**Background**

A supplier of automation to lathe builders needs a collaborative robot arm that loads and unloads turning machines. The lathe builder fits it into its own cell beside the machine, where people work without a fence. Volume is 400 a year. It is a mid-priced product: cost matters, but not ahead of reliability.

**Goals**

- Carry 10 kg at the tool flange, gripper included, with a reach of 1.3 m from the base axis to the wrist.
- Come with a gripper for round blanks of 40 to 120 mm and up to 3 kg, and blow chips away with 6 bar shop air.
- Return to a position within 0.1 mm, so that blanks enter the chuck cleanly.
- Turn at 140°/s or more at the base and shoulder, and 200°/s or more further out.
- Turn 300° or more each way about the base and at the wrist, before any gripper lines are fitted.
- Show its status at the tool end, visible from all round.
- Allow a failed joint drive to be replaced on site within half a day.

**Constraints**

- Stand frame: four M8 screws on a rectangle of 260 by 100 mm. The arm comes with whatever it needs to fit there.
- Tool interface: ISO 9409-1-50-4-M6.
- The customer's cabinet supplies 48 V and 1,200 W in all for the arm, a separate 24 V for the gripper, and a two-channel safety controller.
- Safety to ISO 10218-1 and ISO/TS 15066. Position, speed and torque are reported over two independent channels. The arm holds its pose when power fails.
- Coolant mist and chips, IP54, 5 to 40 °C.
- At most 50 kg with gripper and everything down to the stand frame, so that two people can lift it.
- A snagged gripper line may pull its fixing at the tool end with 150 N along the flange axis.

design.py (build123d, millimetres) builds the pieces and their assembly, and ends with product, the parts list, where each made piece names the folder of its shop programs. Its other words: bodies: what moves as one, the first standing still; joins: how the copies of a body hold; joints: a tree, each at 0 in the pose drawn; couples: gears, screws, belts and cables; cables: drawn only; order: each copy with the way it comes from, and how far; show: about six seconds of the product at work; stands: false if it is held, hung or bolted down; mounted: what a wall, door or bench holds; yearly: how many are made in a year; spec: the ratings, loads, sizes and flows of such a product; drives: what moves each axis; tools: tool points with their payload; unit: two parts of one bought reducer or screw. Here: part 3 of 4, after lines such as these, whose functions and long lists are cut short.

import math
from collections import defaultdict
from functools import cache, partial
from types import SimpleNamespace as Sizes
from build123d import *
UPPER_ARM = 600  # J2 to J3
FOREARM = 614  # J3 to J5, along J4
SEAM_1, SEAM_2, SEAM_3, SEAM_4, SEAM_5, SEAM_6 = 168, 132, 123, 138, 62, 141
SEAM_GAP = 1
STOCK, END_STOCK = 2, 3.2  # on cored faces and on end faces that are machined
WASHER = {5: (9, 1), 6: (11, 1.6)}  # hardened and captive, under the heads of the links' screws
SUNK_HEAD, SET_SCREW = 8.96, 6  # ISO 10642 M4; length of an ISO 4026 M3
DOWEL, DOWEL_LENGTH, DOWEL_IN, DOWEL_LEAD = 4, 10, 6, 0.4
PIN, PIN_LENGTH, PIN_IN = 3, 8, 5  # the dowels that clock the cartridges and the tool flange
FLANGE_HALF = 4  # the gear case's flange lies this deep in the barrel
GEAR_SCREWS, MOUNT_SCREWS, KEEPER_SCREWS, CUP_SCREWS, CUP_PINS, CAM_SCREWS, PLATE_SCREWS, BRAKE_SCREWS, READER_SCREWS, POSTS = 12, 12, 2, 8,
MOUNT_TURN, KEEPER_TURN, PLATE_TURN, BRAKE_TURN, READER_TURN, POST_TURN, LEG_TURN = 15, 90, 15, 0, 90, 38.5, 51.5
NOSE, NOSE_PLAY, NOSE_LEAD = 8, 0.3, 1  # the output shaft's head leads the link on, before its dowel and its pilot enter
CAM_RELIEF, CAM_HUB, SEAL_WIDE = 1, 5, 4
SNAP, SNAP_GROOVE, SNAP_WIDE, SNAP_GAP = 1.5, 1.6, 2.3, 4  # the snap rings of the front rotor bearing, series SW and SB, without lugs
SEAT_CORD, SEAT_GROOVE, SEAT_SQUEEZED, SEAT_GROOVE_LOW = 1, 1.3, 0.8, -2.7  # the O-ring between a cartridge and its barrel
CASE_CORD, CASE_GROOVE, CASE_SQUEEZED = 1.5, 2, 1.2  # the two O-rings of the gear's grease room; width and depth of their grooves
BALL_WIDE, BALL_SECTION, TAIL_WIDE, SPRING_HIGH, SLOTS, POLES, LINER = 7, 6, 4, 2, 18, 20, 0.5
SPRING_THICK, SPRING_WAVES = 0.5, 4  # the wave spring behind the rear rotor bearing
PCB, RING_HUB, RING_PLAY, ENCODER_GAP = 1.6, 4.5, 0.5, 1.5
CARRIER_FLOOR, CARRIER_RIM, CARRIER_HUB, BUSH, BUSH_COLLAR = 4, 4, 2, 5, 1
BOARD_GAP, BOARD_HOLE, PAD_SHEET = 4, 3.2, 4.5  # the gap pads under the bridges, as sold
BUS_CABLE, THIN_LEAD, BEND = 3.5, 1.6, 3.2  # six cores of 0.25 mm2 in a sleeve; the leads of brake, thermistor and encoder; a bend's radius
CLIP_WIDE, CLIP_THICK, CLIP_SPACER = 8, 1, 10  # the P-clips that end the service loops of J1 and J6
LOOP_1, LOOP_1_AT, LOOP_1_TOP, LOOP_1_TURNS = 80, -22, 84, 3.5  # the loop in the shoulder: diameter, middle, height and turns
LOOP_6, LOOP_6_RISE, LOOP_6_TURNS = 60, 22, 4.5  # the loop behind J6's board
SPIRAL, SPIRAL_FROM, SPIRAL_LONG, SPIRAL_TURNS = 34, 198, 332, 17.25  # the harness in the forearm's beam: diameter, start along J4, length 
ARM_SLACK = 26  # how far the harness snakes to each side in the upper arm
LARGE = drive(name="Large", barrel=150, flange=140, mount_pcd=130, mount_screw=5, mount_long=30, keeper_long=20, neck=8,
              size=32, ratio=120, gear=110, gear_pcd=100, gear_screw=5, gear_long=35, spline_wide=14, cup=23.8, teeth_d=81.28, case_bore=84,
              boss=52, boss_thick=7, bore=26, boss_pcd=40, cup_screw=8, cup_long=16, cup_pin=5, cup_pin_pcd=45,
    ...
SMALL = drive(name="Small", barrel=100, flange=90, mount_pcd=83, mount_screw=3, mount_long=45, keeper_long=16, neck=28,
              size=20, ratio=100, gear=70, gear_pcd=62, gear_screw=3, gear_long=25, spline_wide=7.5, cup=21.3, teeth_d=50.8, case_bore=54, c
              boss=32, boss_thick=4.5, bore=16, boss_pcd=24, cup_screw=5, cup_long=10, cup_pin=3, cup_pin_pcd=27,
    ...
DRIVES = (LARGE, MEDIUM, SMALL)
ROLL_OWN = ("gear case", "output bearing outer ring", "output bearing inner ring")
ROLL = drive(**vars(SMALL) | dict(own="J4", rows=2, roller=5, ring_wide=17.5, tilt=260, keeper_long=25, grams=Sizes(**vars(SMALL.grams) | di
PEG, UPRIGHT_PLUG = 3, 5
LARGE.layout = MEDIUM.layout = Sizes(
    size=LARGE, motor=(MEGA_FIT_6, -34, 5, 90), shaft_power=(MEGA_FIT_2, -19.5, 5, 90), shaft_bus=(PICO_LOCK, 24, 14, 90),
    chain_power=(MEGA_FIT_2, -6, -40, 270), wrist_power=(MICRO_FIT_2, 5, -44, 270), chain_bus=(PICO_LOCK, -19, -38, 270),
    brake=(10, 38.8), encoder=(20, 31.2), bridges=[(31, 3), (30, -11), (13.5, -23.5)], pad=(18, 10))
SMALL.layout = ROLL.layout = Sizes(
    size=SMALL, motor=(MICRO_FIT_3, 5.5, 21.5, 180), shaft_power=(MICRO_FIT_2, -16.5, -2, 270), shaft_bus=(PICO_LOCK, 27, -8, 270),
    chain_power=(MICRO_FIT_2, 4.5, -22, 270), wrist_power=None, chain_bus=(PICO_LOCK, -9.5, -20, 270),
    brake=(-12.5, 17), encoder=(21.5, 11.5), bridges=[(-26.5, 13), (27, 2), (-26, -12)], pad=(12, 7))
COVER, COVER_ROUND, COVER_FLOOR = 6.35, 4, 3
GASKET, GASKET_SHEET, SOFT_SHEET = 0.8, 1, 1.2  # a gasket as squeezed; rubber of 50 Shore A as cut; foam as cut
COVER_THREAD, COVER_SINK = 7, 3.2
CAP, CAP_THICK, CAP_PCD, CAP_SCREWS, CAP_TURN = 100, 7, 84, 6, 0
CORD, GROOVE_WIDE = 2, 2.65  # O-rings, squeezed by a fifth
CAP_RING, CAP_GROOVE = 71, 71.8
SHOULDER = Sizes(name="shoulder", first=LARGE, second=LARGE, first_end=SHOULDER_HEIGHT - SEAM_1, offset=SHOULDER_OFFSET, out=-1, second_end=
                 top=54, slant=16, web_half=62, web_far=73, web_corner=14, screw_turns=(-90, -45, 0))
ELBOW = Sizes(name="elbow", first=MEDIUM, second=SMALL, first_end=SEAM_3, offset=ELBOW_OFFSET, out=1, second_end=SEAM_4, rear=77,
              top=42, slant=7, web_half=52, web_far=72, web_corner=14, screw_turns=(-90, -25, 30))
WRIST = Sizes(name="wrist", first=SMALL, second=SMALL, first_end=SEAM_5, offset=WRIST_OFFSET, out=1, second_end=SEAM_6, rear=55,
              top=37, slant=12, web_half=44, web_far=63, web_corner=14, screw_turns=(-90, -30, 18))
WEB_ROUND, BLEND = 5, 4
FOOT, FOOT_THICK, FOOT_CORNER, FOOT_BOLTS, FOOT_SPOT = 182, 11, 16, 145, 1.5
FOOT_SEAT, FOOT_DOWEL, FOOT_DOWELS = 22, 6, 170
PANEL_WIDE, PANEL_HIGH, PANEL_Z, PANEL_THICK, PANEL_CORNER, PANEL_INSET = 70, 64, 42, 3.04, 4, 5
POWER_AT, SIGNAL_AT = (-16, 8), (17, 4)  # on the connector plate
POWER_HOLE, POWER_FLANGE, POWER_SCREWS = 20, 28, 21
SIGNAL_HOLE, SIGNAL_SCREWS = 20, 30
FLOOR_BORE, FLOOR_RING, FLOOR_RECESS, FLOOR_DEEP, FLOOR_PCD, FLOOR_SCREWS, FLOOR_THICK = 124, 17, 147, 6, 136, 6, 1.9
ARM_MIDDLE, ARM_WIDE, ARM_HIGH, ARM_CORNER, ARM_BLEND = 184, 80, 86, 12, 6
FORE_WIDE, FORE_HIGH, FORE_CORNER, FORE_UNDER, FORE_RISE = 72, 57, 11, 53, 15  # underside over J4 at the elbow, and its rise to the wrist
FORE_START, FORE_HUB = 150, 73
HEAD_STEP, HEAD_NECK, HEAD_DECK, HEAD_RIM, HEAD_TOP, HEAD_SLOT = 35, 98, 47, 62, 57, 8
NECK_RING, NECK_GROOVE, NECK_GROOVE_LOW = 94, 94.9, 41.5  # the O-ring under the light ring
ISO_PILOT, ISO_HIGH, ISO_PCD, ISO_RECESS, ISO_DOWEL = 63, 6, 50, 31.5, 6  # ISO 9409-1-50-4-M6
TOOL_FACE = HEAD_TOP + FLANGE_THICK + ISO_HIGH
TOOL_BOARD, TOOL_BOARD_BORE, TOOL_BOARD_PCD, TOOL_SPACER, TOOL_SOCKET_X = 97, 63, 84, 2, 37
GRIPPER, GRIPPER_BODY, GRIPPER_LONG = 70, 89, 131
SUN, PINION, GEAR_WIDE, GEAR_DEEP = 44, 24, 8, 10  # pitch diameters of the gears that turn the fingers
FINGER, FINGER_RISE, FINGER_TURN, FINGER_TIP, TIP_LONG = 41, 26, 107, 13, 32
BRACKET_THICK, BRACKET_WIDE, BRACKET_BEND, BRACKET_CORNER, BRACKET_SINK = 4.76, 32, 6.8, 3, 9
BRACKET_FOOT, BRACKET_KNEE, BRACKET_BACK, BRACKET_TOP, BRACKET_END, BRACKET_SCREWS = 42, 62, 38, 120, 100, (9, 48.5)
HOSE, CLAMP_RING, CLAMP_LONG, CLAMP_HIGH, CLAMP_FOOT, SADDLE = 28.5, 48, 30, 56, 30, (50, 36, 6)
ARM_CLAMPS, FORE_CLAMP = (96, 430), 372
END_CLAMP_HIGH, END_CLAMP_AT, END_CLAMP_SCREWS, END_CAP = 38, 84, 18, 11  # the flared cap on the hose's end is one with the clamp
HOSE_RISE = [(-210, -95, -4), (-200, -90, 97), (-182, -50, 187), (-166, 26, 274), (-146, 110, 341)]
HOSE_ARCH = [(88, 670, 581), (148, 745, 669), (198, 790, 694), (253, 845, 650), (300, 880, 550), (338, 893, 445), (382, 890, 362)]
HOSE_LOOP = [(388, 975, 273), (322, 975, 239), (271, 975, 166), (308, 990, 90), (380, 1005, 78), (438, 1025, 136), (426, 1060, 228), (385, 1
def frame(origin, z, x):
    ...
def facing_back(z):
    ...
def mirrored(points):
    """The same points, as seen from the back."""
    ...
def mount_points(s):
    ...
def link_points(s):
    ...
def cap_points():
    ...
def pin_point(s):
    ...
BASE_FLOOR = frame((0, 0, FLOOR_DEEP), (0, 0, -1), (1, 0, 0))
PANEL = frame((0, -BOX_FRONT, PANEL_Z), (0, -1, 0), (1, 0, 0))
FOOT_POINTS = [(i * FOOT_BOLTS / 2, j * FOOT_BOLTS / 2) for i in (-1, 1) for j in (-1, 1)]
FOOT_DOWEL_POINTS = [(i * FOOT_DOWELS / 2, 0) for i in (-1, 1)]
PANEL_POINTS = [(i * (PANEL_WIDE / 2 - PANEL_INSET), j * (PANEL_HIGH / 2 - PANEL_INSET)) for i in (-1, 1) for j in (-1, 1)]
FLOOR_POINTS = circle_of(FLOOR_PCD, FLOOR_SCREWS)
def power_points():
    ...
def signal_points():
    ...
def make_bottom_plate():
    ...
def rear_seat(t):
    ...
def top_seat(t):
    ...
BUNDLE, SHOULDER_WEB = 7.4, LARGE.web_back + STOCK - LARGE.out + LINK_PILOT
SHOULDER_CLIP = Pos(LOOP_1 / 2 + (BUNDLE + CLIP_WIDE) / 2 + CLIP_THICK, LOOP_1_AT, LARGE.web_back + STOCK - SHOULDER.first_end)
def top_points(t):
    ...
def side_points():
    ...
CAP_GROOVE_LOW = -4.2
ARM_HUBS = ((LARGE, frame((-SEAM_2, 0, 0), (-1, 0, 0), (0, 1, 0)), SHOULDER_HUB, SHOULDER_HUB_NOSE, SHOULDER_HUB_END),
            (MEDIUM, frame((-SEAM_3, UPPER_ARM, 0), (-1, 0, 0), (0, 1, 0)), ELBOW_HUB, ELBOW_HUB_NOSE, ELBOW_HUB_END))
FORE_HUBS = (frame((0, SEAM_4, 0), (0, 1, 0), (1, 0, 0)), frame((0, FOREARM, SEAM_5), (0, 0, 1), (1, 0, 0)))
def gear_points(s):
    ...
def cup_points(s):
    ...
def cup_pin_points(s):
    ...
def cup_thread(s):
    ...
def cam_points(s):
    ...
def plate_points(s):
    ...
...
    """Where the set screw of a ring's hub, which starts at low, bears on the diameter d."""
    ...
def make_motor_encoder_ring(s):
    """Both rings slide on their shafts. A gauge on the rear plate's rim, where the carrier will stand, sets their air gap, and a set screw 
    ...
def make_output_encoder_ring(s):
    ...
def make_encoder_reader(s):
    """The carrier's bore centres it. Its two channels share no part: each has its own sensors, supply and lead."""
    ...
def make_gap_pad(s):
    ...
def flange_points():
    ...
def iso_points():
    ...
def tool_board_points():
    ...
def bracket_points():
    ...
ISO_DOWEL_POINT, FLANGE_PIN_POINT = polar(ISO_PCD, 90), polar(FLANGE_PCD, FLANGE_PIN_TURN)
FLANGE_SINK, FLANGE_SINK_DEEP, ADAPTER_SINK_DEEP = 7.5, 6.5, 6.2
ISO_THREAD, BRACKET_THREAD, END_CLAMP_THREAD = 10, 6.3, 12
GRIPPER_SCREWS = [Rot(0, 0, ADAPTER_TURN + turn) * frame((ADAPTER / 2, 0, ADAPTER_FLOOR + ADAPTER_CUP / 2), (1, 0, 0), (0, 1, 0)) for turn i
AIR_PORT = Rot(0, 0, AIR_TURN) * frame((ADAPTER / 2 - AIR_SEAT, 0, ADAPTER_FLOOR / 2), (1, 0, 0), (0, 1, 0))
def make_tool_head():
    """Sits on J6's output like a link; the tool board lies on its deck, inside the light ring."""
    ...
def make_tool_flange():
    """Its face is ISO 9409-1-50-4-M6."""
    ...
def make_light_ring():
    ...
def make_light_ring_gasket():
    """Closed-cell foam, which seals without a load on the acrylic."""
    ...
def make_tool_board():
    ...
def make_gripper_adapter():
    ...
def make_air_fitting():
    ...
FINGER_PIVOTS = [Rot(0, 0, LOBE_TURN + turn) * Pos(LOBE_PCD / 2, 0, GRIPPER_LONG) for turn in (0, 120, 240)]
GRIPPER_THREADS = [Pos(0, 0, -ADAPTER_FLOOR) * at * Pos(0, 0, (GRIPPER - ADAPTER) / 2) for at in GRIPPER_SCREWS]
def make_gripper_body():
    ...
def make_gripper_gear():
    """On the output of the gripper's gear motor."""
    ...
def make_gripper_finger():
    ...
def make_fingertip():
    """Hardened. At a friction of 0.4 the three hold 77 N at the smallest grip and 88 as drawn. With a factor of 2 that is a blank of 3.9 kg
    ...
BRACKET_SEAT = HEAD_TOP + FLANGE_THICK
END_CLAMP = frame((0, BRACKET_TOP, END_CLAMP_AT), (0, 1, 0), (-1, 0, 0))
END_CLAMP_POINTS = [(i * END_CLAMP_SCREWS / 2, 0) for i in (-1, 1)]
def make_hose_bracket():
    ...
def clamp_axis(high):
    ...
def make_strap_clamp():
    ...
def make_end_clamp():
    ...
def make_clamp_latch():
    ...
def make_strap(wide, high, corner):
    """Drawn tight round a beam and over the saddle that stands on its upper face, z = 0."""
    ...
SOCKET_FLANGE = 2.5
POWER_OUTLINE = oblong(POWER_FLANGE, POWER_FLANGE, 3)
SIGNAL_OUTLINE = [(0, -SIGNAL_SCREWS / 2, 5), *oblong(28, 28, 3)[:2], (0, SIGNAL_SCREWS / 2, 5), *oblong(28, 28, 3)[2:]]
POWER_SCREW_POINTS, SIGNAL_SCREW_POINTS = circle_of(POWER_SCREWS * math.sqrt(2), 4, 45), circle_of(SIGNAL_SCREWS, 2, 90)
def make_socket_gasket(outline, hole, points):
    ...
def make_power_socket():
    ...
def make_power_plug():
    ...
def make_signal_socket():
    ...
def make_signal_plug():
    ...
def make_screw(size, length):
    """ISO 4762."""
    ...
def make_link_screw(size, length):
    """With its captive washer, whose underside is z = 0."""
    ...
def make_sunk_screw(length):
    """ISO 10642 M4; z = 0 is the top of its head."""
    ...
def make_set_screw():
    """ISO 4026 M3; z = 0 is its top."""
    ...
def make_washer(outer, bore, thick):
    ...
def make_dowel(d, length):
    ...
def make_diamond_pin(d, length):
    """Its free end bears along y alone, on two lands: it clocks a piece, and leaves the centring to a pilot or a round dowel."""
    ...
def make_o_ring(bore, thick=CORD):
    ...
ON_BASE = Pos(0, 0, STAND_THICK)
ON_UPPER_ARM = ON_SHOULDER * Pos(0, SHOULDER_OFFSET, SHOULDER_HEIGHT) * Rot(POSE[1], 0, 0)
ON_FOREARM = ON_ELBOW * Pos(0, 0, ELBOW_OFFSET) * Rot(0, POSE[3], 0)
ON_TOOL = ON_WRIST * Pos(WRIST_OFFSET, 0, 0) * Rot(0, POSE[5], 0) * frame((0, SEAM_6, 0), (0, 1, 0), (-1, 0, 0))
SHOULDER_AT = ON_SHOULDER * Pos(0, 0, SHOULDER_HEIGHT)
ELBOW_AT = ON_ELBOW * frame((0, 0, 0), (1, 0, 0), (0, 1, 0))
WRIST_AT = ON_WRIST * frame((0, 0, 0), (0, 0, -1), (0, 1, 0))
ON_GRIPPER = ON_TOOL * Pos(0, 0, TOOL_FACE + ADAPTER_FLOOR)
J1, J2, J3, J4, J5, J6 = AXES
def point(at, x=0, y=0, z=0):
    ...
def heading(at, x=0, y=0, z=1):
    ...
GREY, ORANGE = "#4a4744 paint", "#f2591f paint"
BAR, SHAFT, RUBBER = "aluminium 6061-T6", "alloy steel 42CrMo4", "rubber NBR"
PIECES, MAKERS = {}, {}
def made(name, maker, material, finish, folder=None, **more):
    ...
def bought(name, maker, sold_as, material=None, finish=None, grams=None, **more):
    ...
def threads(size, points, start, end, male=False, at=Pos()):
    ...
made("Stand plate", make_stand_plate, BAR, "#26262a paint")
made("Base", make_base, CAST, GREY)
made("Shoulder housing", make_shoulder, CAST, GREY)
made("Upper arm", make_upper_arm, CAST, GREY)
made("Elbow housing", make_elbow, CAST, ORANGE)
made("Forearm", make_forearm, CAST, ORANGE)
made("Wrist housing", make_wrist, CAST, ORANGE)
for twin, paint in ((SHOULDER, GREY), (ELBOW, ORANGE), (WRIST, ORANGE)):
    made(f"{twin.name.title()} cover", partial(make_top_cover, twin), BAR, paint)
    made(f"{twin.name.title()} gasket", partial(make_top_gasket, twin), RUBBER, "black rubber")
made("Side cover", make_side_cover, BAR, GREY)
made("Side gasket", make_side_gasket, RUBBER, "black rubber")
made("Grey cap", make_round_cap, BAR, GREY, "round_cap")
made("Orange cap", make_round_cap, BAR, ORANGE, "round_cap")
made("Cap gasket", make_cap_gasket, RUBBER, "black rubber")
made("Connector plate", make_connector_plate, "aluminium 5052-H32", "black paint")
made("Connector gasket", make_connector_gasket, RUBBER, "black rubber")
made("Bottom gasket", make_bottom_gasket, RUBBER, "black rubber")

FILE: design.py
made("Bottom plate", make_bottom_plate, "aluminium 5052-H32", "aluminium")
made("Tool head", make_tool_head, BAR, ORANGE)
made("Tool flange", make_tool_flange, BAR, "aluminium")
made("Light ring", make_light_ring, "acrylic", "#22d060 plastic")
made("Light ring gasket", make_light_ring_gasket, "foam", "black rubber")
made("Tool board", make_tool_board, "FR4", "green")
made("Gripper adapter", make_gripper_adapter, BAR, "aluminium")
made("Hose bracket", make_hose_bracket, "structural steel S355", "black paint")
made("Large drive board", partial(make_drive_board, LARGE), "FR4", "green")
made("Small drive board", partial(make_drive_board, SMALL), "FR4", "green")


def list_cartridge(s):
    def listed(rows):
        return [row for row in rows if s is not ROLL or row[0] in ROLL_OWN]

    g = s.grams
    for name, maker, material, finish in listed((
            ("gear case", make_gear_case, BAR, "aluminium"), ("front plate", make_front_plate, BAR, "aluminium"), ("motor case", make_motor_case, BAR, "aluminium"),
            ("rear plate", make_rear_plate, BAR, "aluminium"), ("rotor shaft", make_rotor_shaft, SHAFT, "bright steel"), ("output shaft", make_output_shaft, SHAFT, "blackened steel"),
            ("board carrier", make_board_carrier, BAR, "aluminium"))):
        made(f"{s.own} {name}", partial(maker, s), material, finish)
    gear = f"strain wave reducer, high-torque cup component set {s.size}, {s.ratio} to 1, {s.gear_average} N m lasting average, {s.peak} N m repeated peak, bore {s.bore}"
    cross = f"bolted {'crossed' if s.rows == 1 else 'two-row angular'} roller bearing {s.bore} x {s.flange} for strain wave sets, rollers {s.roller} on a circle of {s.race}, {s.tilt} N m of tilt, sealed"
    motor = f"frameless torque motor {s.stator} x {s.stack}, bore {s.rotor_bore}, {s.motor_torque} N m, wound for {s.rpm} rpm at 48 V, with thermistor"
    spring = f"wave spring washer {s.spring_bore} x {s.spring} x {SPRING_THICK} for a bearing of {s.ball_od}, {SPRING_WAVES} waves, free height {s.spring_free}, 75 N at a height of {SPRING_HIGH}"
    brake = f"slim spring-applied brake {s.brake_torque} N m, 48 V 7 W, bore {s.brake_seat}, {s.brake} x {s.brake_wide}"
    encoder = f"dual magnetic encoder rings and reader {s.carrier_bore}, bore {s.tube}, absolute 19 bit, two separate channels, with a turn counter that keeps its count unpowered, 3.3 to 5 V"
    inner_threads = threads(s.link_screw, link_points(s), s.out, s.out - s.link_thread) + threads(s.cup_screw, cup_points(s), s.neck, s.neck + cup_thread(s))

    def set_thread(outer, bore, low):
        return {"threads": threads(3, [(0, 0)], outer / 2, bore / 2, at=set_screw_seat(0, low))}

    for name, maker, sold_as, material, finish, grams, more in listed((
            ("circular spline", make_circular_spline, gear, "ductile iron", "grey steel", g.spline, {}),
            ("flexspline", make_flexspline, gear, "alloy steel", "bright steel", g.cup, {}),
            ("wave generator", make_wave_generator, gear, "bearing steel", "bright steel", g.cam, {}),
            ("output bearing outer ring", make_output_bearing_outer_ring, cross, "bearing steel", "ground steel", g.outer, {}),
            ("output bearing inner ring", make_output_bearing_inner_ring, cross, "bearing steel", "ground steel", g.inner, {"threads": inner_threads}),
            ("stator", make_stator, motor, "laminated silicon steel", "steel", g.stator, {}),
            ("winding", make_winding, motor, "copper, potted", "copper", g.windings, {}),
            ("magnet rotor", make_magnet_ring, motor, "steel ring with neodymium magnets", "nickel", g.rotor, {}),
            ("wave spring", make_wave_spring, spring, "spring steel", "bright steel", 1, {"flexible": True}),
            ("bore liner", make_bore_liner, f"thin-wall tube {s.cable_bore} x {LINER}, nylon, cut to length", "PA6", "white plastic", None, {}),
            ("cable bush", make_cable_bush, f"slit strain relief bush for a hole of {s.bush}, two wires {s.power_wire} and a cable {BUS_CABLE}, nbr", RUBBER, "black rubber", None, {}),
            ("cable guide", make_cable_guide, f"open bushing for a hole of {s.bush}, with a rounded mouth, nylon", "PA6", "white plastic", None, {}),
            ("brake body", make_brake_body, brake, "steel", "blackened steel", g.brake, {}),
            ("brake disc", make_brake_disc, brake, "steel", "grey steel", g.disc, {}),
            ("motor encoder ring", make_motor_encoder_ring, encoder, "steel", "blackened steel", None, set_thread(s.motor_ring, s.ring_seat, s.shaft_back)),
            ("output encoder ring", make_output_encoder_ring, encoder, "steel", "blackened steel", None, set_thread(s.output_ring, s.tube, s.ring_back)),
            ("encoder reader", make_encoder_reader, encoder, "glass-epoxy board", "blue", 12, {}))):
        bought(f"{s.own} {name}", partial(maker, s), sold_as, material, finish, grams, **more)


def list_standard_parts(s):
    for name, grams, *sizes in (("rotor bearing", 0.4 * s.shaft, s.shaft, s.ball_od, BALL_WIDE), ("tail bearing", round(0.13 * s.tube, 1), s.tube, s.tail_od, TAIL_WIDE)):
        for part, maker in (("outer", make_ball_outer_ring), ("inner", make_ball_inner_ring)):
            bought(f"{s.name} {name} {part} ring", partial(maker, *sizes), "thin section bearing {} x {} x {}, radial, shielded, C3".format(*sizes), "bearing steel", "ground steel", grams)
    for name, grams, front, relief, *sizes in (("lip seal", 6, s.seal_front, 0.6, s.shaft, s.ball_od, SEAL_WIDE), ("inner lip seal", 2, s.inner_seal_front, 0, s.tube, s.tail_od, s.inner_seal_wide),
                                               ("seam seal", round(s.flange / 10), -SEAM_GAP, 0, s.flange, s.seam_seal, SEAL_WIDE)):
        bought(f"{s.name} {name}", partial(make_lip_seal, *sizes, front, relief), "rotary shaft seal {} x {} x {}, nbr".format(*sizes), RUBBER, "black rubber", grams)
    for name, bore, cord in (("bearing O-ring", s.front_ring, CASE_CORD), ("case O-ring", s.case_ring, CASE_CORD), ("seat O-ring", s.flange - 2 * SEAT_CORD, SEAT_CORD)):
        bought(f"{s.name} {name}", partial(make_o_ring, bore, cord), f"ORING {bore}x{cord}")
    for name, bore, sold_as in (("shaft snap ring", s.snap_shaft, f"SW {s.shaft} for a shaft"), ("bore snap ring", s.snap_bore - 2 * SNAP_WIDE, f"SB {s.ball_od} for a bore")):
        bought(f"{s.name} {name}", partial(make_snap_ring, bore), f"circlip without lugs {sold_as}, {SNAP} thick", "spring steel", "blackened steel", flexible=True)
    bought(f"{s.name} cup pin", partial(make_dowel, s.cup_pin, 2 * s.cup_pin), f"dowel pin ISO 8734 {s.cup_pin} x {2 * s.cup_pin}, hardened", "bearing steel", "ground steel")


for size in DRIVES:
    list_cartridge(size)
    list_standard_parts(size)
list_cartridge(ROLL)
for size in (LARGE, SMALL):
    bought(f"{size.name} gap pad", partial(make_gap_pad, size), "thermal gap pad {} x {} x {}, 5 W/m K, insulating, adhesive on one side".format(*size.layout.pad, PAD_SHEET), "silicone", "#8fa0b8 plastic")
GRIPPER_NAME = "electric three-finger centring gripper, 24 V motor with planetary gearbox and holding brake, 240 N, grips 30 to 135 mm, serrated fingertips"
HOLDER_NAME = f"holder with latch for {HOSE} mm corrugated hose"
POWER_NAME, SIGNAL_NAME = "M23 power connector with plug, 6 pins, 30 A", "size 3A metal connector with hood and latch, 12 pins"
bought("Gripper body", make_gripper_body, GRIPPER_NAME, "aluminium", "aluminium", 925, threads=[t for at in GRIPPER_THREADS for t in threads(5, [(0, 0)], 0, -10, at=at)])
bought("Gripper gear", make_gripper_gear, GRIPPER_NAME, "steel", "bright steel", 60)
bought("Gripper finger", make_gripper_finger, GRIPPER_NAME, "aluminium", "aluminium", 30)
bought("Fingertip", make_fingertip, GRIPPER_NAME, "steel", "blackened steel", 25)
bought("Strap clamp", make_strap_clamp, HOLDER_NAME, "PA6", "black plastic", 55)
bought("End clamp", make_end_clamp, HOLDER_NAME, "PA6", "black plastic", 40, threads=threads(4, END_CLAMP_POINTS, 0, END_CLAMP_THREAD))
bought("Clamp latch", make_clamp_latch, HOLDER_NAME, "PA6", "#c8323c plastic", 2)
bought("Upper arm strap", partial(make_strap, ARM_WIDE, ARM_HIGH, ARM_CORNER), "hook-and-loop strap 25 x 450", "fabric", "black fabric", 12)
bought("Forearm strap", partial(make_strap, FORE_WIDE, FORE_HIGH + 1.2, FORE_CORNER), "hook-and-loop strap 25 x 350", "fabric", "black fabric", 9)
bought("Power socket", make_power_socket, POWER_NAME, "brass", "nickel", 45)
bought("Power plug", make_power_plug, POWER_NAME, "zinc", "blackened steel", 110)
bought("Signal socket", make_signal_socket, SIGNAL_NAME, "zinc", "nickel", 40)
bought("Signal plug", make_signal_plug, SIGNAL_NAME, "zinc", "nickel", 60)
bought("Power socket gasket", partial(make_socket_gasket, POWER_OUTLINE, POWER_HOLE, POWER_SCREW_POINTS), "flange gasket for an M23 socket, nbr", RUBBER, "black rubber", 0.5)
bought("Signal socket gasket", partial(make_socket_gasket, SIGNAL_OUTLINE, SIGNAL_HOLE, SIGNAL_SCREW_POINTS), "flange gasket for a size 3A housing, nbr", RUBBER, "black rubber", 0.7)
bought("Air fitting", make_air_fitting, "straight push-in fitting M5 with sealing ring, for 4 mm tube, 10 bar", "brass", "nickel", 3, threads=threads(5, [(0, 0)], 0, -3, True))
bought("Cap O-ring", partial(make_o_ring, CAP_RING), f"ORING {CAP_RING}x{CORD}")
bought("Light ring O-ring", partial(make_o_ring, NECK_RING), f"ORING {NECK_RING}x{CORD}")
DIAMOND_NAME = "dowel pin {} x {} with a diamond end, shank m6 as ISO 8734, lands g6, hardened and ground"
bought("Link dowel", partial(make_diamond_pin, DOWEL, DOWEL_LENGTH), DIAMOND_NAME.format(DOWEL, DOWEL_LENGTH), "bearing steel", "ground steel")
bought("Foot dowel", partial(make_diamond_pin, FOOT_DOWEL, 2 * DOWEL_IN), DIAMOND_NAME.format(FOOT_DOWEL, 2 * DOWEL_IN), "bearing steel", "ground steel")
bought("Dowel 3", partial(make_dowel, PIN, PIN_LENGTH), f"ISO2338 {PIN}x{PIN_LENGTH}")
bought("Dowel 6", partial(make_dowel, ISO_DOWEL, 2 * DOWEL_IN), f"ISO2338 {ISO_DOWEL}x{2 * DOWEL_IN}")
bought("Set screw", make_set_screw, f"ISO4026 M3x{SET_SCREW}", finish="blackened steel")
bought("Bracket screw", partial(make_sunk_screw, 10), "ISO10642 M4x10", finish="blackened steel")
bought("Board post", partial(make_washer, 6, BOARD_HOLE, BOARD_GAP), f"spacer sleeve 3.2 x 6 x {BOARD_GAP}, brass", "brass", "brass", 0.7)
bought("Harness clip", partial(make_cable_clip, BUNDLE, 4), "P-clip for a bundle of 7 to 8 mm, M4, nylon", "PA6", "black plastic", 0.5)
bought("Bus clip", partial(make_cable_clip, BUS_CABLE, 3), f"P-clip for a cable of {BUS_CABLE} mm, M3, nylon", "PA6", "black plastic", 0.3)
bought("Clip post", partial(make_washer, 6, BOARD_HOLE, CLIP_SPACER), f"spacer sleeve 3.2 x 6 x {CLIP_SPACER}, brass", "brass", "brass", 1.7)
bought("Washer M10", partial(make_washer, 20, 10.5, 2), "ISO7089 M10")
bought("Board spacer", partial(make_washer, 6, BOARD_HOLE, TOOL_SPACER), "spacer sleeve 3.2 x 6 x 2, nylon", "PA6", "white plastic", 0.1)

# ================================================================ copies, joins and the order of assembly
PLACES, BODIES, JOINS = defaultdict(list), defaultdict(list), []


def copy(piece, at, body):
    """Places one copy on a body, and gives its name."""
    PLACES[piece].append(at)
    BODIES[body].append(name := f"{piece}-{len(PLACES[piece])}")
    return name


def copies(piece):
    shape = MAKERS[piece]()
    return [at * shape for at in PLACES[piece]]


def put(names, at, side, travel):
    """A step in which names come in along the z axis of at, from above (1) or below (-1)."""
    return {"put": [names] if isinstance(names, str) else names, "from": heading(at, z=side), "travel": travel}


def screw_in(size, length, points, at, body):
    """A step that drives screws into the xy plane of at, on which their heads bear."""
    piece = f"Screw M{size}x{length}"
    bought(piece, partial(make_screw, size, length), f"ISO4762 M{size}x{length}", finish="bright steel" if size == 10 else "blackened steel")
    return put([copy(piece, at * Pos(x, y), body) for x, y in points], at, 1, length + 2)


BUS_CLIP_POST = 2  # the post of J6's board that carries the clip
BUS_CLIP = Rot(0, 0, POST_TURN + BUS_CLIP_POST * 360 / POSTS) * Pos(SMALL.post_pcd / 2, 0, PCB + CLIP_SPACER)


def build_cartridge(j):
    """Places the pieces of one axis; gives the steps that build it aside and screw it into its barrel."""
    s, at, out = j.size, j.seat, j.link_seat

    def piece(name):
        return f"{s.own if name in ROLL_OWN else s.name} {name}"

    def fixed(name, place=Pos()):
        return copy(piece(name), at * place, j.housing)

    def spinning(name, place=Pos()):
        return copy(piece(name), at * place, j.rotor)

    def turning(name, place=Pos()):
        return copy(piece(name), out * place, j.link)

    def from_back(size, length, points, z, place=at, body=j.housing):
        return screw_in(size, length, mirrored(points), place * facing_back(z), body)

    def bearing(name, z, inner):
        return [fixed(f"{name} outer ring", Pos(0, 0, z)), inner(f"{name} inner ring", Pos(0, 0, z))]

    def lock(d, low, body):
        seat = at * set_screw_seat(d, low)
        return put(copy("Set screw", seat * Pos(0, 0, SET_SCREW), body), seat, 1, 25)

    def aside(name, steps, side, travel):
        return [{"group": f"{j.name} {name}", "steps": steps}, put(f"@{j.name} {name}", at, side, travel)]

    # gear: the round flexspline and the circular spline are meshed first, in full view from behind
    inner, tube, liner, j.cup = turning("output bearing inner ring"), turning("output shaft"), turning("bore liner"), turning("flexspline")
    dowel = copy("Link dowel", out * Rot(0, 0, s.dowel_turn) * Pos(s.link_pcd / 2, 0, s.out - DOWEL_IN), j.link)
    cup_pins = [turning("cup pin", Pos(x, y, s.neck - s.cup_pin)) for x, y in cup_pin_points(s)]
    gear = [{"put": [fixed("output bearing outer ring"), inner]}, put(tube, at, 1, 185), put(liner, at, 1, 185), put(dowel, at, 1, 15), put(j.cup, at, -1, 170), put(cup_pins, at, -1, 15),
            from_back(s.cup_screw, s.cup_long, cup_points(s), s.neck - s.boss_thick, out, j.link), put(fixed("bearing O-ring", Pos(0, 0, s.deck + CASE_SQUEEZED / 2)), at, -1, 170),
            put(fixed("gear case"), at, -1, 170), screw_in(3, s.keeper_long, keeper_points(s), at * Pos(0, 0, s.ring_top), j.housing), put(fixed("circular spline"), at, -1, 170)]
    # rotor in its front plate: turned by hand, its wave generator slides into the mesh, and goes on turning while the gear's screws are tightened
    shaft, j.magnets, inner_seal = spinning("rotor shaft"), spinning("magnet rotor"), spinning("inner lip seal")
    front, rear = (bearing("rotor bearing", z, spinning) for z in (s.ball_back, s.case_back - BALL_WIDE))
    plate, seal, j.cam = fixed("front plate"), fixed("lip seal"), spinning("wave generator")
    bore_ring, shaft_ring = fixed("bore snap ring", Pos(0, 0, s.ball_front)), spinning("shaft snap ring", Pos(0, 0, s.ball_front))
    rotor = [{"put": [plate]}, put(fixed("case O-ring", Pos(0, 0, s.case_groove + CASE_GROOVE / 2)), at, 1, 10), put(front, at, 1, 20), put(bore_ring, at, 1, 12),
             *aside("shaft unit", [{"put": [shaft]}, put(inner_seal, at, -1, 70), put(j.magnets, at, 1, 60), put(rear, at, -1, 45)], -1, 25),
             put(shaft_ring, at, 1, 12), put(seal, at, 1, 12), put(j.cam, at, 1, 10), screw_in(3, 10, cam_points(s), at * Pos(0, 0, s.shaft_front + CAM_HUB), j.rotor)]
    # stator, rear plate and brake
    case, j.stator = fixed("motor case"), fixed("stator")
    motor = [*aside("stator unit", [{"put": [case]}, put([j.stator, fixed("winding")], at, -1, 60)], -1, 100),
             put(fixed("wave spring", Pos(0, 0, s.case_back - BALL_WIDE - SPRING_HIGH)), at, -1, 50), put(fixed("rear plate"), at, -1, 55), from_back(3, s.plate_long, plate_points(s), s.rim_back),
             put([fixed("brake body"), spinning("brake disc")], at, -1, 45), from_back(3, s.brake_long, brake_points(s), s.brake_back)]
    # board carrier
    carrier, tail = fixed("board carrier"), bearing("tail bearing", s.carrier_back, turning)
    rack = [{"put": [carrier]}, put(tail, at, 1, 45), put(fixed("encoder reader"), at, 1, 45), screw_in(3, 5, reader_points(s), at * Pos(0, 0, s.reader_front), j.housing)]
    # drive board
    board_size, j.board_at = s.layout.size, at * facing_back(s.board_front)
    pads = [copy(f"{board_size.name} gap pad", j.board_at * Pos(x, y, PAD_SHEET - BOARD_GAP), j.housing) for x, y in s.layout.bridges]
    posts = [copy("Board post", j.board_at * Pos(x, y, -BOARD_GAP), j.housing) for x, y in post_points(s)]
    board = [put(pads + posts, at, -1, 10), put(copy(f"{board_size.name} drive board", j.board_at, j.housing), at, -1, 10),
             screw_in(3, 12, [place for k, place in enumerate(post_points(s)) if j is not J6 or k != BUS_CLIP_POST], j.board_at * Pos(0, 0, PCB), j.housing)]
    # the bush grips the cables in the carrier, and at J6 in the shaft's head; J3 and J5 get theirs later, when the cables from the axis before them have been threaded
    in_carrier = fixed("cable guide" if j is J6 else "cable bush", facing_back(s.bush_back))
    in_head = turning("cable bush" if j is J6 else "cable guide", Pos(0, 0, s.out + NOSE))
    j.grip_cables = put(in_carrier, at, -1, 8)
    cables = [put(in_head, at, 1, 8)] + ([] if j in (J3, J5) else [j.grip_cables])
    if j is J6:
        clip = j.board_at * BUS_CLIP
        cables += [put(copy("Clip post", clip * Pos(0, 0, -CLIP_SPACER), j.housing), clip, 1, 10), put(copy("Bus clip", clip, j.housing), clip, 1, 10),
                   screw_in(3, 25, [(0, 0)], clip * Pos(0, 0, 2 * CLIP_THICK), j.housing)]
    steps = [*gear, *aside("rotor unit", rotor, -1, 150), from_back(s.gear_screw, s.gear_long, gear_points(s), s.gear_heads), *motor,
             put(spinning("motor encoder ring"), at, -1, 25), lock(s.ring_seat - 0.02, s.shaft_back, j.rotor),
             put(copy(f"{s.name} output encoder ring", at, j.link), at, -1, 15), lock(s.tube - 0.01, s.ring_back, j.link),
             *aside("carrier unit", rack, -1, 45), screw_in(3, s.leg_long, leg_points(s), at * facing_back(s.carrier_back), j.housing), *board, *cables,
             put(fixed("seat O-ring", Pos(0, 0, SEAT_GROOVE_LOW + SEAT_GROOVE / 2)), at, -1, 150)]
    pin = copy("Dowel 3", at * Pos(*pin_point(s), -FLANGE_HALF - PIN_IN), j.housing)
    JOINS.extend([[tube, inner, "press"], [dowel, inner, "press"], *[[cup_pin, part, "press"] for cup_pin in cup_pins for part in (inner, j.cup)],
                  [j.magnets, shaft, "glue"], [front[1], shaft, "press"], [rear[1], shaft, "press"], [front[0], plate, "glue"], [bore_ring, plate, "snap"], [shaft_ring, shaft, "snap"],
                  [seal, plate, "press"], [inner_seal, shaft, "press"], [j.stator, case, "glue"], [liner, tube, "glue"], [tail[0], carrier, "glue"], [in_carrier, carrier, "press"],
                  [in_head, tube, "press"], [pin, CASTINGS[j.housing], "press"], *[[pad, carrier, "glue"] for pad in pads]])
    return [put(pin, at, 1, 15), *aside("cartridge", steps, 1, 175 if j is J6 else 155), screw_in(s.mount_screw, s.mount_long, mount_points(s), at * Pos(0, 0, s.ring_top), j.housing)]


def seal_skirt(j):
    """The lip faces out, is packed with grease, and runs on the gear case."""
    seal = copy(f"{j.size.name} seam seal", j.link_seat * facing_back(0), j.link)
    JOINS.append([seal, CASTINGS[j.link], "press"])
    return put(seal, j.link_seat, -1, 10)


def bolt_link(j):
    """By friction alone these screws carry 670, 340 and 155 N m, more than the brakes give through the gears."""
    s, at = j.size, j.link_seat * Pos(0, 0, j.size.web_back)
    piece, shank = f"Link screw M{s.link_screw}x{s.link_long}", s.link_long - WASHER[s.link_screw][1]
    bought(piece, partial(make_link_screw, s.link_screw, s.link_long), f"socket cap screw M{s.link_screw} x {s.link_long}, class 12.9, with captive hardened washer", "alloy steel", "blackened steel",
           threads=threads(s.link_screw, [(0, 0)], 0, -shank, True))
    return put([copy(piece, at * Pos(x, y), j.link) for x, y in link_points(s)], at, 1, s.link_long + 2)


def close_flat(name, points, at, body):
    """Gasket, cover and screws on a flat seat."""
    return [put(copy(f"{name} gasket", at, body), at, 1, 20), put(copy(f"{name} cover", at * Pos(0, 0, GASKET), body), at, 1, 20),
            screw_in(3, 10, points, at * Pos(0, 0, GASKET + COVER - COVER_SINK), body)]

def close_round(piece, at, body):
    cap, seal = copy(piece, at, body), copy("Cap O-ring", at * Pos(0, 0, CAP_GROOVE_LOW + GROOVE_WIDE / 2), body)
    return [{"group": f"{cap} with ring", "steps": [{"put": [cap]}, put(seal, at, -1, 10)]}, put(f"@{cap} with ring", at, 1, 20),
            screw_in(3, 10, cap_points(), at * Pos(0, 0, CAP_THICK - COVER_SINK), body)]


def holder(piece, at, high, latch_turn, body):
    return [copy(piece, at, body), copy("Clamp latch", at * clamp_axis(high) * Rot(0, 0, latch_turn), body)]


def strap_on(strap, at, body):
    clamp, band = holder("Strap clamp", at, CLAMP_HIGH, 112, body), copy(strap, at, body)
    JOINS.extend([[band, CASTINGS[body], "tie"], [band, clamp[0], "tie"]])
    return [put(clamp, at, 1, 20), {"put": [band], "in_place": "wound"}]


CASTINGS = {body: copy(piece, at, body) for body, piece, at in (
    ("base", "Base", ON_BASE), ("shoulder", "Shoulder housing", SHOULDER_AT), ("upper arm", "Upper arm", ON_UPPER_ARM), ("elbow", "Elbow housing", ELBOW_AT),
    ("forearm", "Forearm", ON_FOREARM), ("wrist", "Wrist housing", WRIST_AT), ("tool", "Tool head", ON_TOOL))}
PANEL_AT, FLOOR_AT = ON_BASE * PANEL, ON_BASE * BASE_FLOOR
PANEL_FACE = PANEL_AT * Pos(0, 0, GASKET + PANEL_THICK)
POWER_PLACE, SIGNAL_PLACE = PANEL_FACE * Pos(*POWER_AT, GASKET), PANEL_FACE * Pos(*SIGNAL_AT, GASKET)
ON_ADAPTER = ON_TOOL * Pos(0, 0, TOOL_FACE)
ARM_CLAMP_PLACES = [ON_UPPER_ARM * Pos(-ARM_MIDDLE, y, ARM_HIGH / 2) for y in ARM_CLAMPS]
FORE_KNEE = SEAM_4 + FORE_HUB - BLEND
FORE_CLAMP_PLACE = ON_FOREARM * Pos(0, FORE_KNEE, FORE_UNDER) * Rot(math.degrees(math.atan(FORE_RISE / (FOREARM - FORE_KNEE))), 0, 0) * Pos(0, FORE_CLAMP - FORE_KNEE, 0) * Rot(0, 180, 0)
FINGERS = ("finger 1", "finger 2", "finger 3")


def build_base():
    def on(piece, at):
        return put(copy(piece, at, "base"), at, 1, 30)

    column = [{"put": [CASTINGS["base"]]}, *build_cartridge(J1),
              on("Connector gasket", PANEL_AT), on("Connector plate", PANEL_AT * Pos(0, 0, GASKET)), screw_in(3, 10, PANEL_POINTS, PANEL_FACE, "base"),
              on("Power socket gasket", PANEL_FACE * Pos(*POWER_AT)), on("Signal socket gasket", PANEL_FACE * Pos(*SIGNAL_AT)), on("Power socket", POWER_PLACE), on("Signal socket", SIGNAL_PLACE),
              screw_in(3, 8, power_points() + signal_points(), PANEL_FACE * Pos(0, 0, GASKET + SOCKET_FLANGE), "base"),
              on("Bottom gasket", FLOOR_AT), on("Bottom plate", FLOOR_AT * Pos(0, 0, GASKET)), screw_in(3, 8, FLOOR_POINTS, FLOOR_AT * Pos(0, 0, GASKET + FLOOR_THICK), "base")]
    plate, foot = copy("Stand plate", ON_BASE, "base"), ON_BASE * Pos(0, 0, FOOT_THICK - FOOT_SPOT)
    dowels = [copy(piece, ON_BASE * Pos(x, y, -DOWEL_IN), "base") for piece, (x, y) in zip(("Dowel 6", "Foot dowel"), FOOT_DOWEL_POINTS)]
    JOINS.extend([dowel, plate, "press"] for dowel in dowels)
    return [{"put": [plate]}, put(dowels, ON_BASE, 1, 15), {"group": "column", "steps": column}, put("@column", ON_BASE, 1, 20),
            put([copy("Washer M10", foot * Pos(x, y), "base") for x, y in FOOT_POINTS], foot, 1, 10), screw_in(10, 30, FOOT_POINTS, foot * Pos(0, 0, 2), "base")]


def build_links():
    def link(body, seals=(), houses=()):
        return {"group": body, "steps": [{"put": [CASTINGS[body]]}, *[seal_skirt(j) for j in seals], *[step for j in houses for step in build_cartridge(j)]]}

    clip = SHOULDER_AT * SHOULDER_CLIP
    return [link("shoulder", [J1], [J2]), put("@shoulder", J1.seat, 1, 50), bolt_link(J1),
            put(copy("Harness clip", clip, "shoulder"), clip, 1, 20), screw_in(4, 14, [(0, 0)], clip * Pos(0, 0, 2 * CLIP_THICK), "shoulder"),
            link("upper arm", [J2, J3]), put("@upper arm", J2.seat, 1, 50), bolt_link(J2),
            link("elbow", houses=[J3, J4]), put("@elbow", J3.seat, -1, 50), bolt_link(J3), J3.grip_cables,
            link("forearm", [J4, J5]), put("@forearm", J4.seat, 1, 60), bolt_link(J4),
            link("wrist", houses=[J5, J6]), put("@wrist", J5.seat, -1, 60), bolt_link(J5), J5.grip_cables,
            link("tool", [J6]), put("@tool", J6.seat, 1, 60), bolt_link(J6)]


def build_covers():
    steps = close_flat("Side", side_points(), SHOULDER_AT * rear_seat(SHOULDER), "shoulder")
    for t, at in ((SHOULDER, SHOULDER_AT), (ELBOW, ELBOW_AT), (WRIST, WRIST_AT)):
        steps += close_flat(t.name.title(), top_points(t), at * top_seat(t), t.name)
        steps += [] if t is SHOULDER else close_round("Orange cap", at * rear_seat(t), t.name)
    for _, at, length, *_ in ARM_HUBS:
        steps += close_round("Grey cap", ON_UPPER_ARM * at * Pos(0, 0, length - CAP_THICK), "upper arm")
    first, second = (ON_FOREARM * at * Pos(0, 0, FORE_HUB) for at in FORE_HUBS)
    steps += [put(copy("Cap gasket", first, "forearm"), first, 1, 20), put(copy("Orange cap", first * Pos(0, 0, GASKET), "forearm"), first, 1, 20),
              screw_in(3, 10, cap_points(), first * Pos(0, 0, GASKET + CAP_THICK - COVER_SINK), "forearm")]
    return steps + close_round("Orange cap", second, "forearm")


def build_tool():
    def on(piece, z=0, x=0, y=0):
        return copy(piece, ON_TOOL * Pos(x, y, z), "tool")

    gripper = [copy("Gripper body", ON_GRIPPER, "tool"), copy("Gripper gear", ON_GRIPPER * Pos(0, 0, GRIPPER_LONG - GEAR_DEEP), "gripper")]
    for body, pivot in zip(FINGERS, FINGER_PIVOTS):
        at = ON_GRIPPER * pivot * Rot(0, 0, FINGER_TURN)
        gripper += [copy("Gripper finger", at, body), copy("Fingertip", at * Pos(FINGER, 0, FINGER_RISE), body)]
    dowel, clamp_at = on("Dowel 6", TOOL_FACE - 6, *ISO_DOWEL_POINT), ON_TOOL * END_CLAMP
    pin = on("Dowel 3", HEAD_TOP - PIN_IN, *FLANGE_PIN_POINT)
    JOINS.extend([[dowel, "Tool flange-1", "press"], [pin, CASTINGS["tool"], "press"]])
    return [put(on("Light ring O-ring", NECK_GROOVE_LOW + GROOVE_WIDE / 2), ON_TOOL, 1, 25),
            put([on("Board spacer", HEAD_DECK, x, y) for x, y in tool_board_points()], ON_TOOL, 1, 20), put(on("Tool board", HEAD_DECK + TOOL_SPACER), ON_TOOL, 1, 20),
            screw_in(3, 10, tool_board_points(), ON_TOOL * Pos(0, 0, HEAD_DECK + TOOL_SPACER + PCB), "tool"),
            put(on("Light ring"), ON_TOOL, 1, 30), put(on("Light ring gasket", HEAD_TOP - GASKET), ON_TOOL, 1, 20),
            put(pin, ON_TOOL, 1, 10), put(on("Tool flange"), ON_TOOL, 1, 20), screw_in(4, 16, flange_points(), ON_TOOL * Pos(0, 0, TOOL_FACE - FLANGE_SINK_DEEP), "tool"), put(dowel, ON_TOOL, 1, 15),
            {"group": "hose holder", "steps": [{"put": [on("Hose bracket")]}, put(holder("End clamp", clamp_at, END_CLAMP_HIGH, 140, "tool"), clamp_at, 1, 20),
                                               screw_in(4, 14, END_CLAMP_POINTS, clamp_at * facing_back(-BRACKET_THICK), "tool")]},
            put("@hose holder", ON_TOOL, 1, 40), put([on("Bracket screw", BRACKET_SEAT + BRACKET_THICK - (BRACKET_SINK - SUNK_HEAD) / 2, x, y) for x, y in bracket_points()], ON_TOOL, 1, 12),
            put(on("Gripper adapter", TOOL_FACE), ON_TOOL, 1, 20), screw_in(6, 14, iso_points(), ON_GRIPPER * Pos(0, 0, -ADAPTER_SINK_DEEP), "tool"),
            put(gripper, ON_TOOL, 1, 30), *[screw_in(5, 14, [(0, 0)], ON_ADAPTER * at, "tool") for at in GRIPPER_SCREWS],
            put(copy("Air fitting", ON_ADAPTER * AIR_PORT, "tool"), ON_ADAPTER * AIR_PORT, 1, 5)]


def build_dress():
    return [*[step for at in ARM_CLAMP_PLACES for step in strap_on("Upper arm strap", at, "upper arm")], *strap_on("Forearm strap", FORE_CLAMP_PLACE, "forearm"),
            put(copy("Power plug", POWER_PLACE, "base"), PANEL_AT, 1, 30), put(copy("Signal plug", SIGNAL_PLACE, "base"), PANEL_AT, 1, 30)]


ORDER = build_base() + build_links() + build_covers() + build_tool() + build_dress()


# ================================================================ cables
def via(body, at, place, way):
    return [body, point(at, *place), heading(at, *way)]


def backward(route):
    return [[body, place, [-v for v in way]] for body, place, way in reversed(route)]


def from_socket(j, socket, core):
    """From one contact of a socket to the back of its plug."""
    kind = socket[0]
    return [via(j.housing, j.board_at * mouth(socket), (along, *kind.contacts[core % len(kind.contacts)]), (1, 0, 0)) for along in (-kind.deep, kind.out)]


def into_the_shaft(j, core, start):
    """From the frame start on the board, along its x: in a loop to the carrier's bush, then through the output shaft to its head."""
    s, (x, y, d) = j.size, bush_holes(j.size)[core]
    bush = (start.inverse() * Pos(x, y, s.board_front - s.bush_back + BUSH_COLLAR)).position
    bend, side, on_board = BEND * d, math.copysign(1, bush.Y), partial(via, j.housing, j.board_at * start)
    loop, rise = 1.1 * bend, max(bush.Z + bend, 0)
    sweep = math.atan2(abs(bush.Y) - loop, bush.X) % math.tau + math.asin(loop / math.hypot(abs(bush.Y) - loop, bush.X))
    route = []
    for share in (0.25, 0.5, 0.75, 1):
        turn, slope = share * sweep, rise * math.pi / 2 * math.sin(math.pi * share) / (loop * sweep)
        way = Vector(math.cos(turn), side * math.sin(turn), slope)
        route.append(on_board((loop * math.sin(turn), side * loop * (1 - math.cos(turn)), rise * (1 - math.cos(math.pi * share)) / 2), way))
    crest = Vector(bush.X, bush.Y, rise)
    straight = math.sqrt(bush.X ** 2 + (abs(bush.Y) - loop) ** 2 - loop ** 2) - bend  # between the loop and the bend into the bush
    return route[:None if straight > 2 else -1] + [on_board(crest - way * bend, way), on_board(crest - Vector(0, 0, bend), (0, 0, -1)), on_board(bush - Vector(0, 0, BUSH + BUSH_COLLAR), (0, 0, -1)),
                    *[via(j.link, j.link_seat, (x, y, s.out + NOSE + z), (0, 0, 1)) for z in (-BUSH, BUSH_COLLAR)]]


def down_the_shaft(j, core):
    """A power wire (0, 1) or the bus cable (2), from its socket to the output shaft's head."""
    socket = j.size.layout.shaft_bus if core == 2 else j.size.layout.shaft_power
    kind = socket[0]
    return from_socket(j, socket, core) + into_the_shaft(j, core, mouth(socket) * Pos(kind.out, *kind.contacts[core % len(kind.contacts)]))


def coil(body, at, r, start, turns, rise):
    """A service loop about the z axis of at, by quarter turns from the angle start; negative turns go clockwise."""
    count, way = round(4 * abs(turns)), math.copysign(1, turns)
    return [via(body, at * Rot(0, 0, start + 90 * way * k), (r, 0, rise * k / count), (0, way, rise / (math.tau * r * abs(turns)))) for k in range(count + 1)]


def shoulder_loop(core):
    """Up from J1's shaft, down a service loop to the clip on the shoulder's web, and up again to J2's board."""
    (x, y, _), (out, up) = bush_holes(LARGE)[core], ((1.7, -1), (-1.7, -1), (0, 1.9))[core]
    floor, clip = SHOULDER_AT * Pos(0, 0, -SHOULDER.first_end), SHOULDER_AT * SHOULDER_CLIP * Pos(*clip_eye(BUNDLE))
    low, bend = LARGE.web_back + STOCK + clip_eye(BUNDLE)[2], LOOP_1 / 2 + LOOP_1_AT
    turns = coil("shoulder", floor * Pos(0, LOOP_1_AT, LOOP_1_TOP + up), LOOP_1 / 2 + out, 180, LOOP_1_TURNS, low - LOOP_1_TOP)
    return [via("shoulder", floor, (-x, -y, LOOP_1_TOP + 2 - bend), (0, 0, 1)), via("shoulder", floor, (-bend, -y, LOOP_1_TOP + 2 - x), (-1, 0, 0)), *turns[:-1],
            *[via("shoulder", clip, (out, along, up), (0, 1, 0)) for along in (-CLIP_WIDE / 2, CLIP_WIDE / 2)], via("shoulder", clip, (out, 24, 14 + up), (-0.3, 0.6, 1))]


def snaking(body, at, ends, swing, waves=3):
    """The harness lies loose in a beam, and snakes from side to side between two of its points; swing is how far."""
    first, last = (Vector(end) for end in ends)
    return [via(body, at, first + (last - first) * (k + 0.5) / waves + Vector(swing) * (-1) ** k, last - first) for k in range(waves)]


def from_chain_socket(j, core):
    b = j.size.layout
    return from_socket(j, b.chain_bus if core == 2 else b.wrist_power if j is J3 else b.chain_power, core)


def out_of_the_barrel(j, core):
    """J4's and J6's chain sockets face away from the axis before them: their cables turn up along the barrel."""
    socket = SMALL.layout.chain_bus if core == 2 else SMALL.layout.chain_power
    kind, bend = socket[0], BEND * bush_holes(SMALL)[core][2]
    aside, high = kind.contacts[core % len(kind.contacts)]
    heights = (high + bend, 2 * CLIP_SPACER + LOOP_6_RISE) if j is J6 else (high + bend,)  # at J6, past the service loop
    return from_chain_socket(j, core) + [via(j.housing, j.board_at * mouth(socket), (kind.out + bend, aside, z), (0, 0, 1)) for z in heights]


def harness(core, finish, inlet):
    """One of the two power wires or the bus cable, chained from the base's connector to the board of J6."""
    thick, thin, (x, y, _), apart = bush_holes(LARGE)[core][2], bush_holes(SMALL)[core][2], bush_holes(SMALL)[core], 4 * (core - 1)
    over = SMALL.out + NOSE + BUSH_COLLAR + BEND * thin
    arm_ends = [(-ARM_MIDDLE - 8 + apart, along, 0) for along in (45, UPPER_ARM - 45)]
    beam = ON_FOREARM * frame((0, SPIRAL_FROM + y, FORE_UNDER + FORE_HIGH / 2), (0, FOREARM - FORE_KNEE, FORE_RISE), (1, 0, 0))
    arm, fore = partial(via, "upper arm", ON_UPPER_ARM), partial(via, "forearm", ON_FOREARM)
    upper_arm = [arm(arm_ends[0], (0, 1, 0)), *snaking("upper arm", ON_UPPER_ARM, arm_ends, (0, 0, ARM_SLACK)), arm(arm_ends[1], (0, 1, 0))]
    forearm = [fore((x, SEAM_4 + over, BEND * thin - y), (0, 0, 1)), fore((apart, SEAM_4 + 56, 40), (0, 0, 1)), *coil("forearm", beam, SPIRAL / 2 + x, 0, -SPIRAL_TURNS, SPIRAL_LONG),
               fore((x + y - SPIRAL / 2, FOREARM - 60, SEAM_5 + 53), (0, 1, 0.05)), fore((x, FOREARM + y - BEND * thin, SEAM_5 + over), (0, 1, 0))]
    runs = [(thick, [inlet] + backward(from_chain_socket(J1, core))),
            (thick, down_the_shaft(J1, core) + shoulder_loop(core) + backward(from_chain_socket(J2, core))),
            (thick, down_the_shaft(J2, core) + upper_arm + backward(down_the_shaft(J3, core))),
            (thin, from_chain_socket(J3, core) + backward(out_of_the_barrel(J4, core))),
            (thin, down_the_shaft(J4, core) + forearm + backward(down_the_shaft(J5, core))),
            (thin, from_chain_socket(J5, core) + backward(out_of_the_barrel(J6, core)))]
    return [{"d": d, "finish": finish, "through": route} for d, route in runs]


def motor_leads(j):
    """The phases (on the large boards two leads each) and the leads of thermistor, brake and both encoder channels, through the notches to their sockets."""
    s, b, d, leads = j.size, j.size.layout, j.size.phase_wire, []
    inside, outside = partial(via, j.housing, j.seat), partial(via, j.housing, j.board_at)
    notch_end, pitch, phases = s.lead_r - s.lead_slot / 2, d + 0.2, len(b.motor[0].contacts)
    first_row = notch_end + THIN_LEAD + 0.6 + d / 2
    last_row = first_row + phases // 3 * pitch - (d - THIN_LEAD) / 2

    def from_winding(x, y):
        return [inside((x, s.lead_r - s.plate_notch - y, s.case_back + 1), (0, 0, -1)), inside((x, -y, s.plate_back - 10), (0, 0, -1))]

    def to_upright(x, y, socket, aside=0, along=0):
        end, bend = Vector(socket[0] + along, socket[1] + aside, PCB + UPRIGHT_PLUG), BEND * THIN_LEAD
        way = Vector(end.X - x, end.Y - y).normalized()
        return [outside((x, y, PCB + 2), (0, 0, 1)), outside(end + Vector(0, 0, bend) - way * bend, way), outside(end, (0, 0, -1))]

    for k in range(phases):
        x, y, low = (k % 3 - 1) * pitch * (1 if b.size is SMALL else -1), first_row + k // 3 * pitch, 4 * (k // 3) - 0.5
        leads.append((d, ("blue", "white", "red")[k % 3], [*from_winding(x, y), outside((x, y, low), (0, 0, 1)), outside((x - BEND * d, y, low + BEND * d), (-1, 0, 0)), *backward(from_socket(j, b.motor, k))]))
    leads += [(THIN_LEAD, "yellow", from_winding(-1, last_row) + to_upright(-1, last_row, b.brake, 1.25)),
              (THIN_LEAD, "black", [inside((12, 3 - s.brake / 2, s.plate_back - 3), (0, -1, -1)), inside((1, -last_row, s.floor), (0, 0, -1)), *to_upright(1, last_row, b.brake, -1.25)]),
              *[(THIN_LEAD, "grey", [inside((side, -notch_end, s.floor), (0, 0, -1)), *to_upright(side, notch_end + 1.2, b.encoder, along=3 * side)]) for side in (-1, 1)]]
    return [{"d": d, "finish": f"{colour} plastic", "through": route} for d, colour, route in leads]


def to_tool_board():
    """The tool head has no room for slack, so J6's service loop lies behind its board."""
    high = HEAD_DECK + TOOL_SPACER + PCB + 2.2
    arch = SMALL.out + NOSE + BUSH_COLLAR + BEND * BUS_CABLE
    eye, start = BUS_CLIP * Pos(*clip_eye(BUS_CABLE)), POST_TURN + BUS_CLIP_POST * 360 / POSTS - 90
    low = eye.position.Z + 3
    loop = [via("wrist", J6.board_at, (7, -27, low - 5), (-1, -0.15, 0.2)), *[via("wrist", J6.board_at * eye, (0, y, 0), (0, -1, 0)) for y in (CLIP_WIDE / 2, -CLIP_WIDE / 2)],
            *coil("wrist", J6.board_at * Pos(0, 0, low), LOOP_6 / 2, start, -LOOP_6_TURNS, LOOP_6_RISE)]
    end = Rot(0, 0, start - 360 * LOOP_6_TURNS) * Pos(LOOP_6 / 2, 0, low + LOOP_6_RISE) * Rot(0, 0, -90)
    return from_socket(J6, SMALL.layout.shaft_bus, 2) + loop + into_the_shaft(J6, 2, end) + [via("tool", ON_TOOL, place, way) for place, way in (((14, 0.9, arch), (1, 0, 0)), ((TOOL_SOCKET_X - 2, 0, high), (1, 0, 0)), ((TOOL_SOCKET_X, 0, high), (1, 0, 0)))]


def through_clamp(body, at, high):
    return [via(body, at, (0, y, high), (0, 1, 0)) for y in (-CLAMP_LONG / 2 - 2, CLAMP_LONG / 2 + 2)]


def hanging(body, places):
    return [[body, point(ON_BASE, *place), None] for place in places]


def smooth(route):
    """Gives each free point of a route the direction from the point before it to the next."""
    return [[body, place, way or heading(Pos(), *(Vector(route[k + 1][1]) - Vector(route[max(k - 1, 0)][1])))] for k, (body, place, way) in enumerate(route)]


DRESS_HOSE = smooth(hanging("base", HOSE_RISE[:2]) + hanging("shoulder", HOSE_RISE[2:4]) + hanging("upper arm", HOSE_RISE[4:])
                    + [step for at in ARM_CLAMP_PLACES for step in through_clamp("upper arm", at, CLAMP_HIGH)]
                    + hanging("elbow", HOSE_ARCH[:5]) + hanging("forearm", HOSE_ARCH[5:]) + through_clamp("forearm", FORE_CLAMP_PLACE, CLAMP_HIGH)
                    + hanging("forearm", HOSE_LOOP[:3]) + hanging("wrist", HOSE_LOOP[3:]) + through_clamp("tool", ON_TOOL * END_CLAMP, END_CLAMP_HIGH))
HOSE_MOUTH = END_CLAMP_AT + CLAMP_LONG / 2 + 2, BRACKET_TOP + END_CLAMP_HIGH
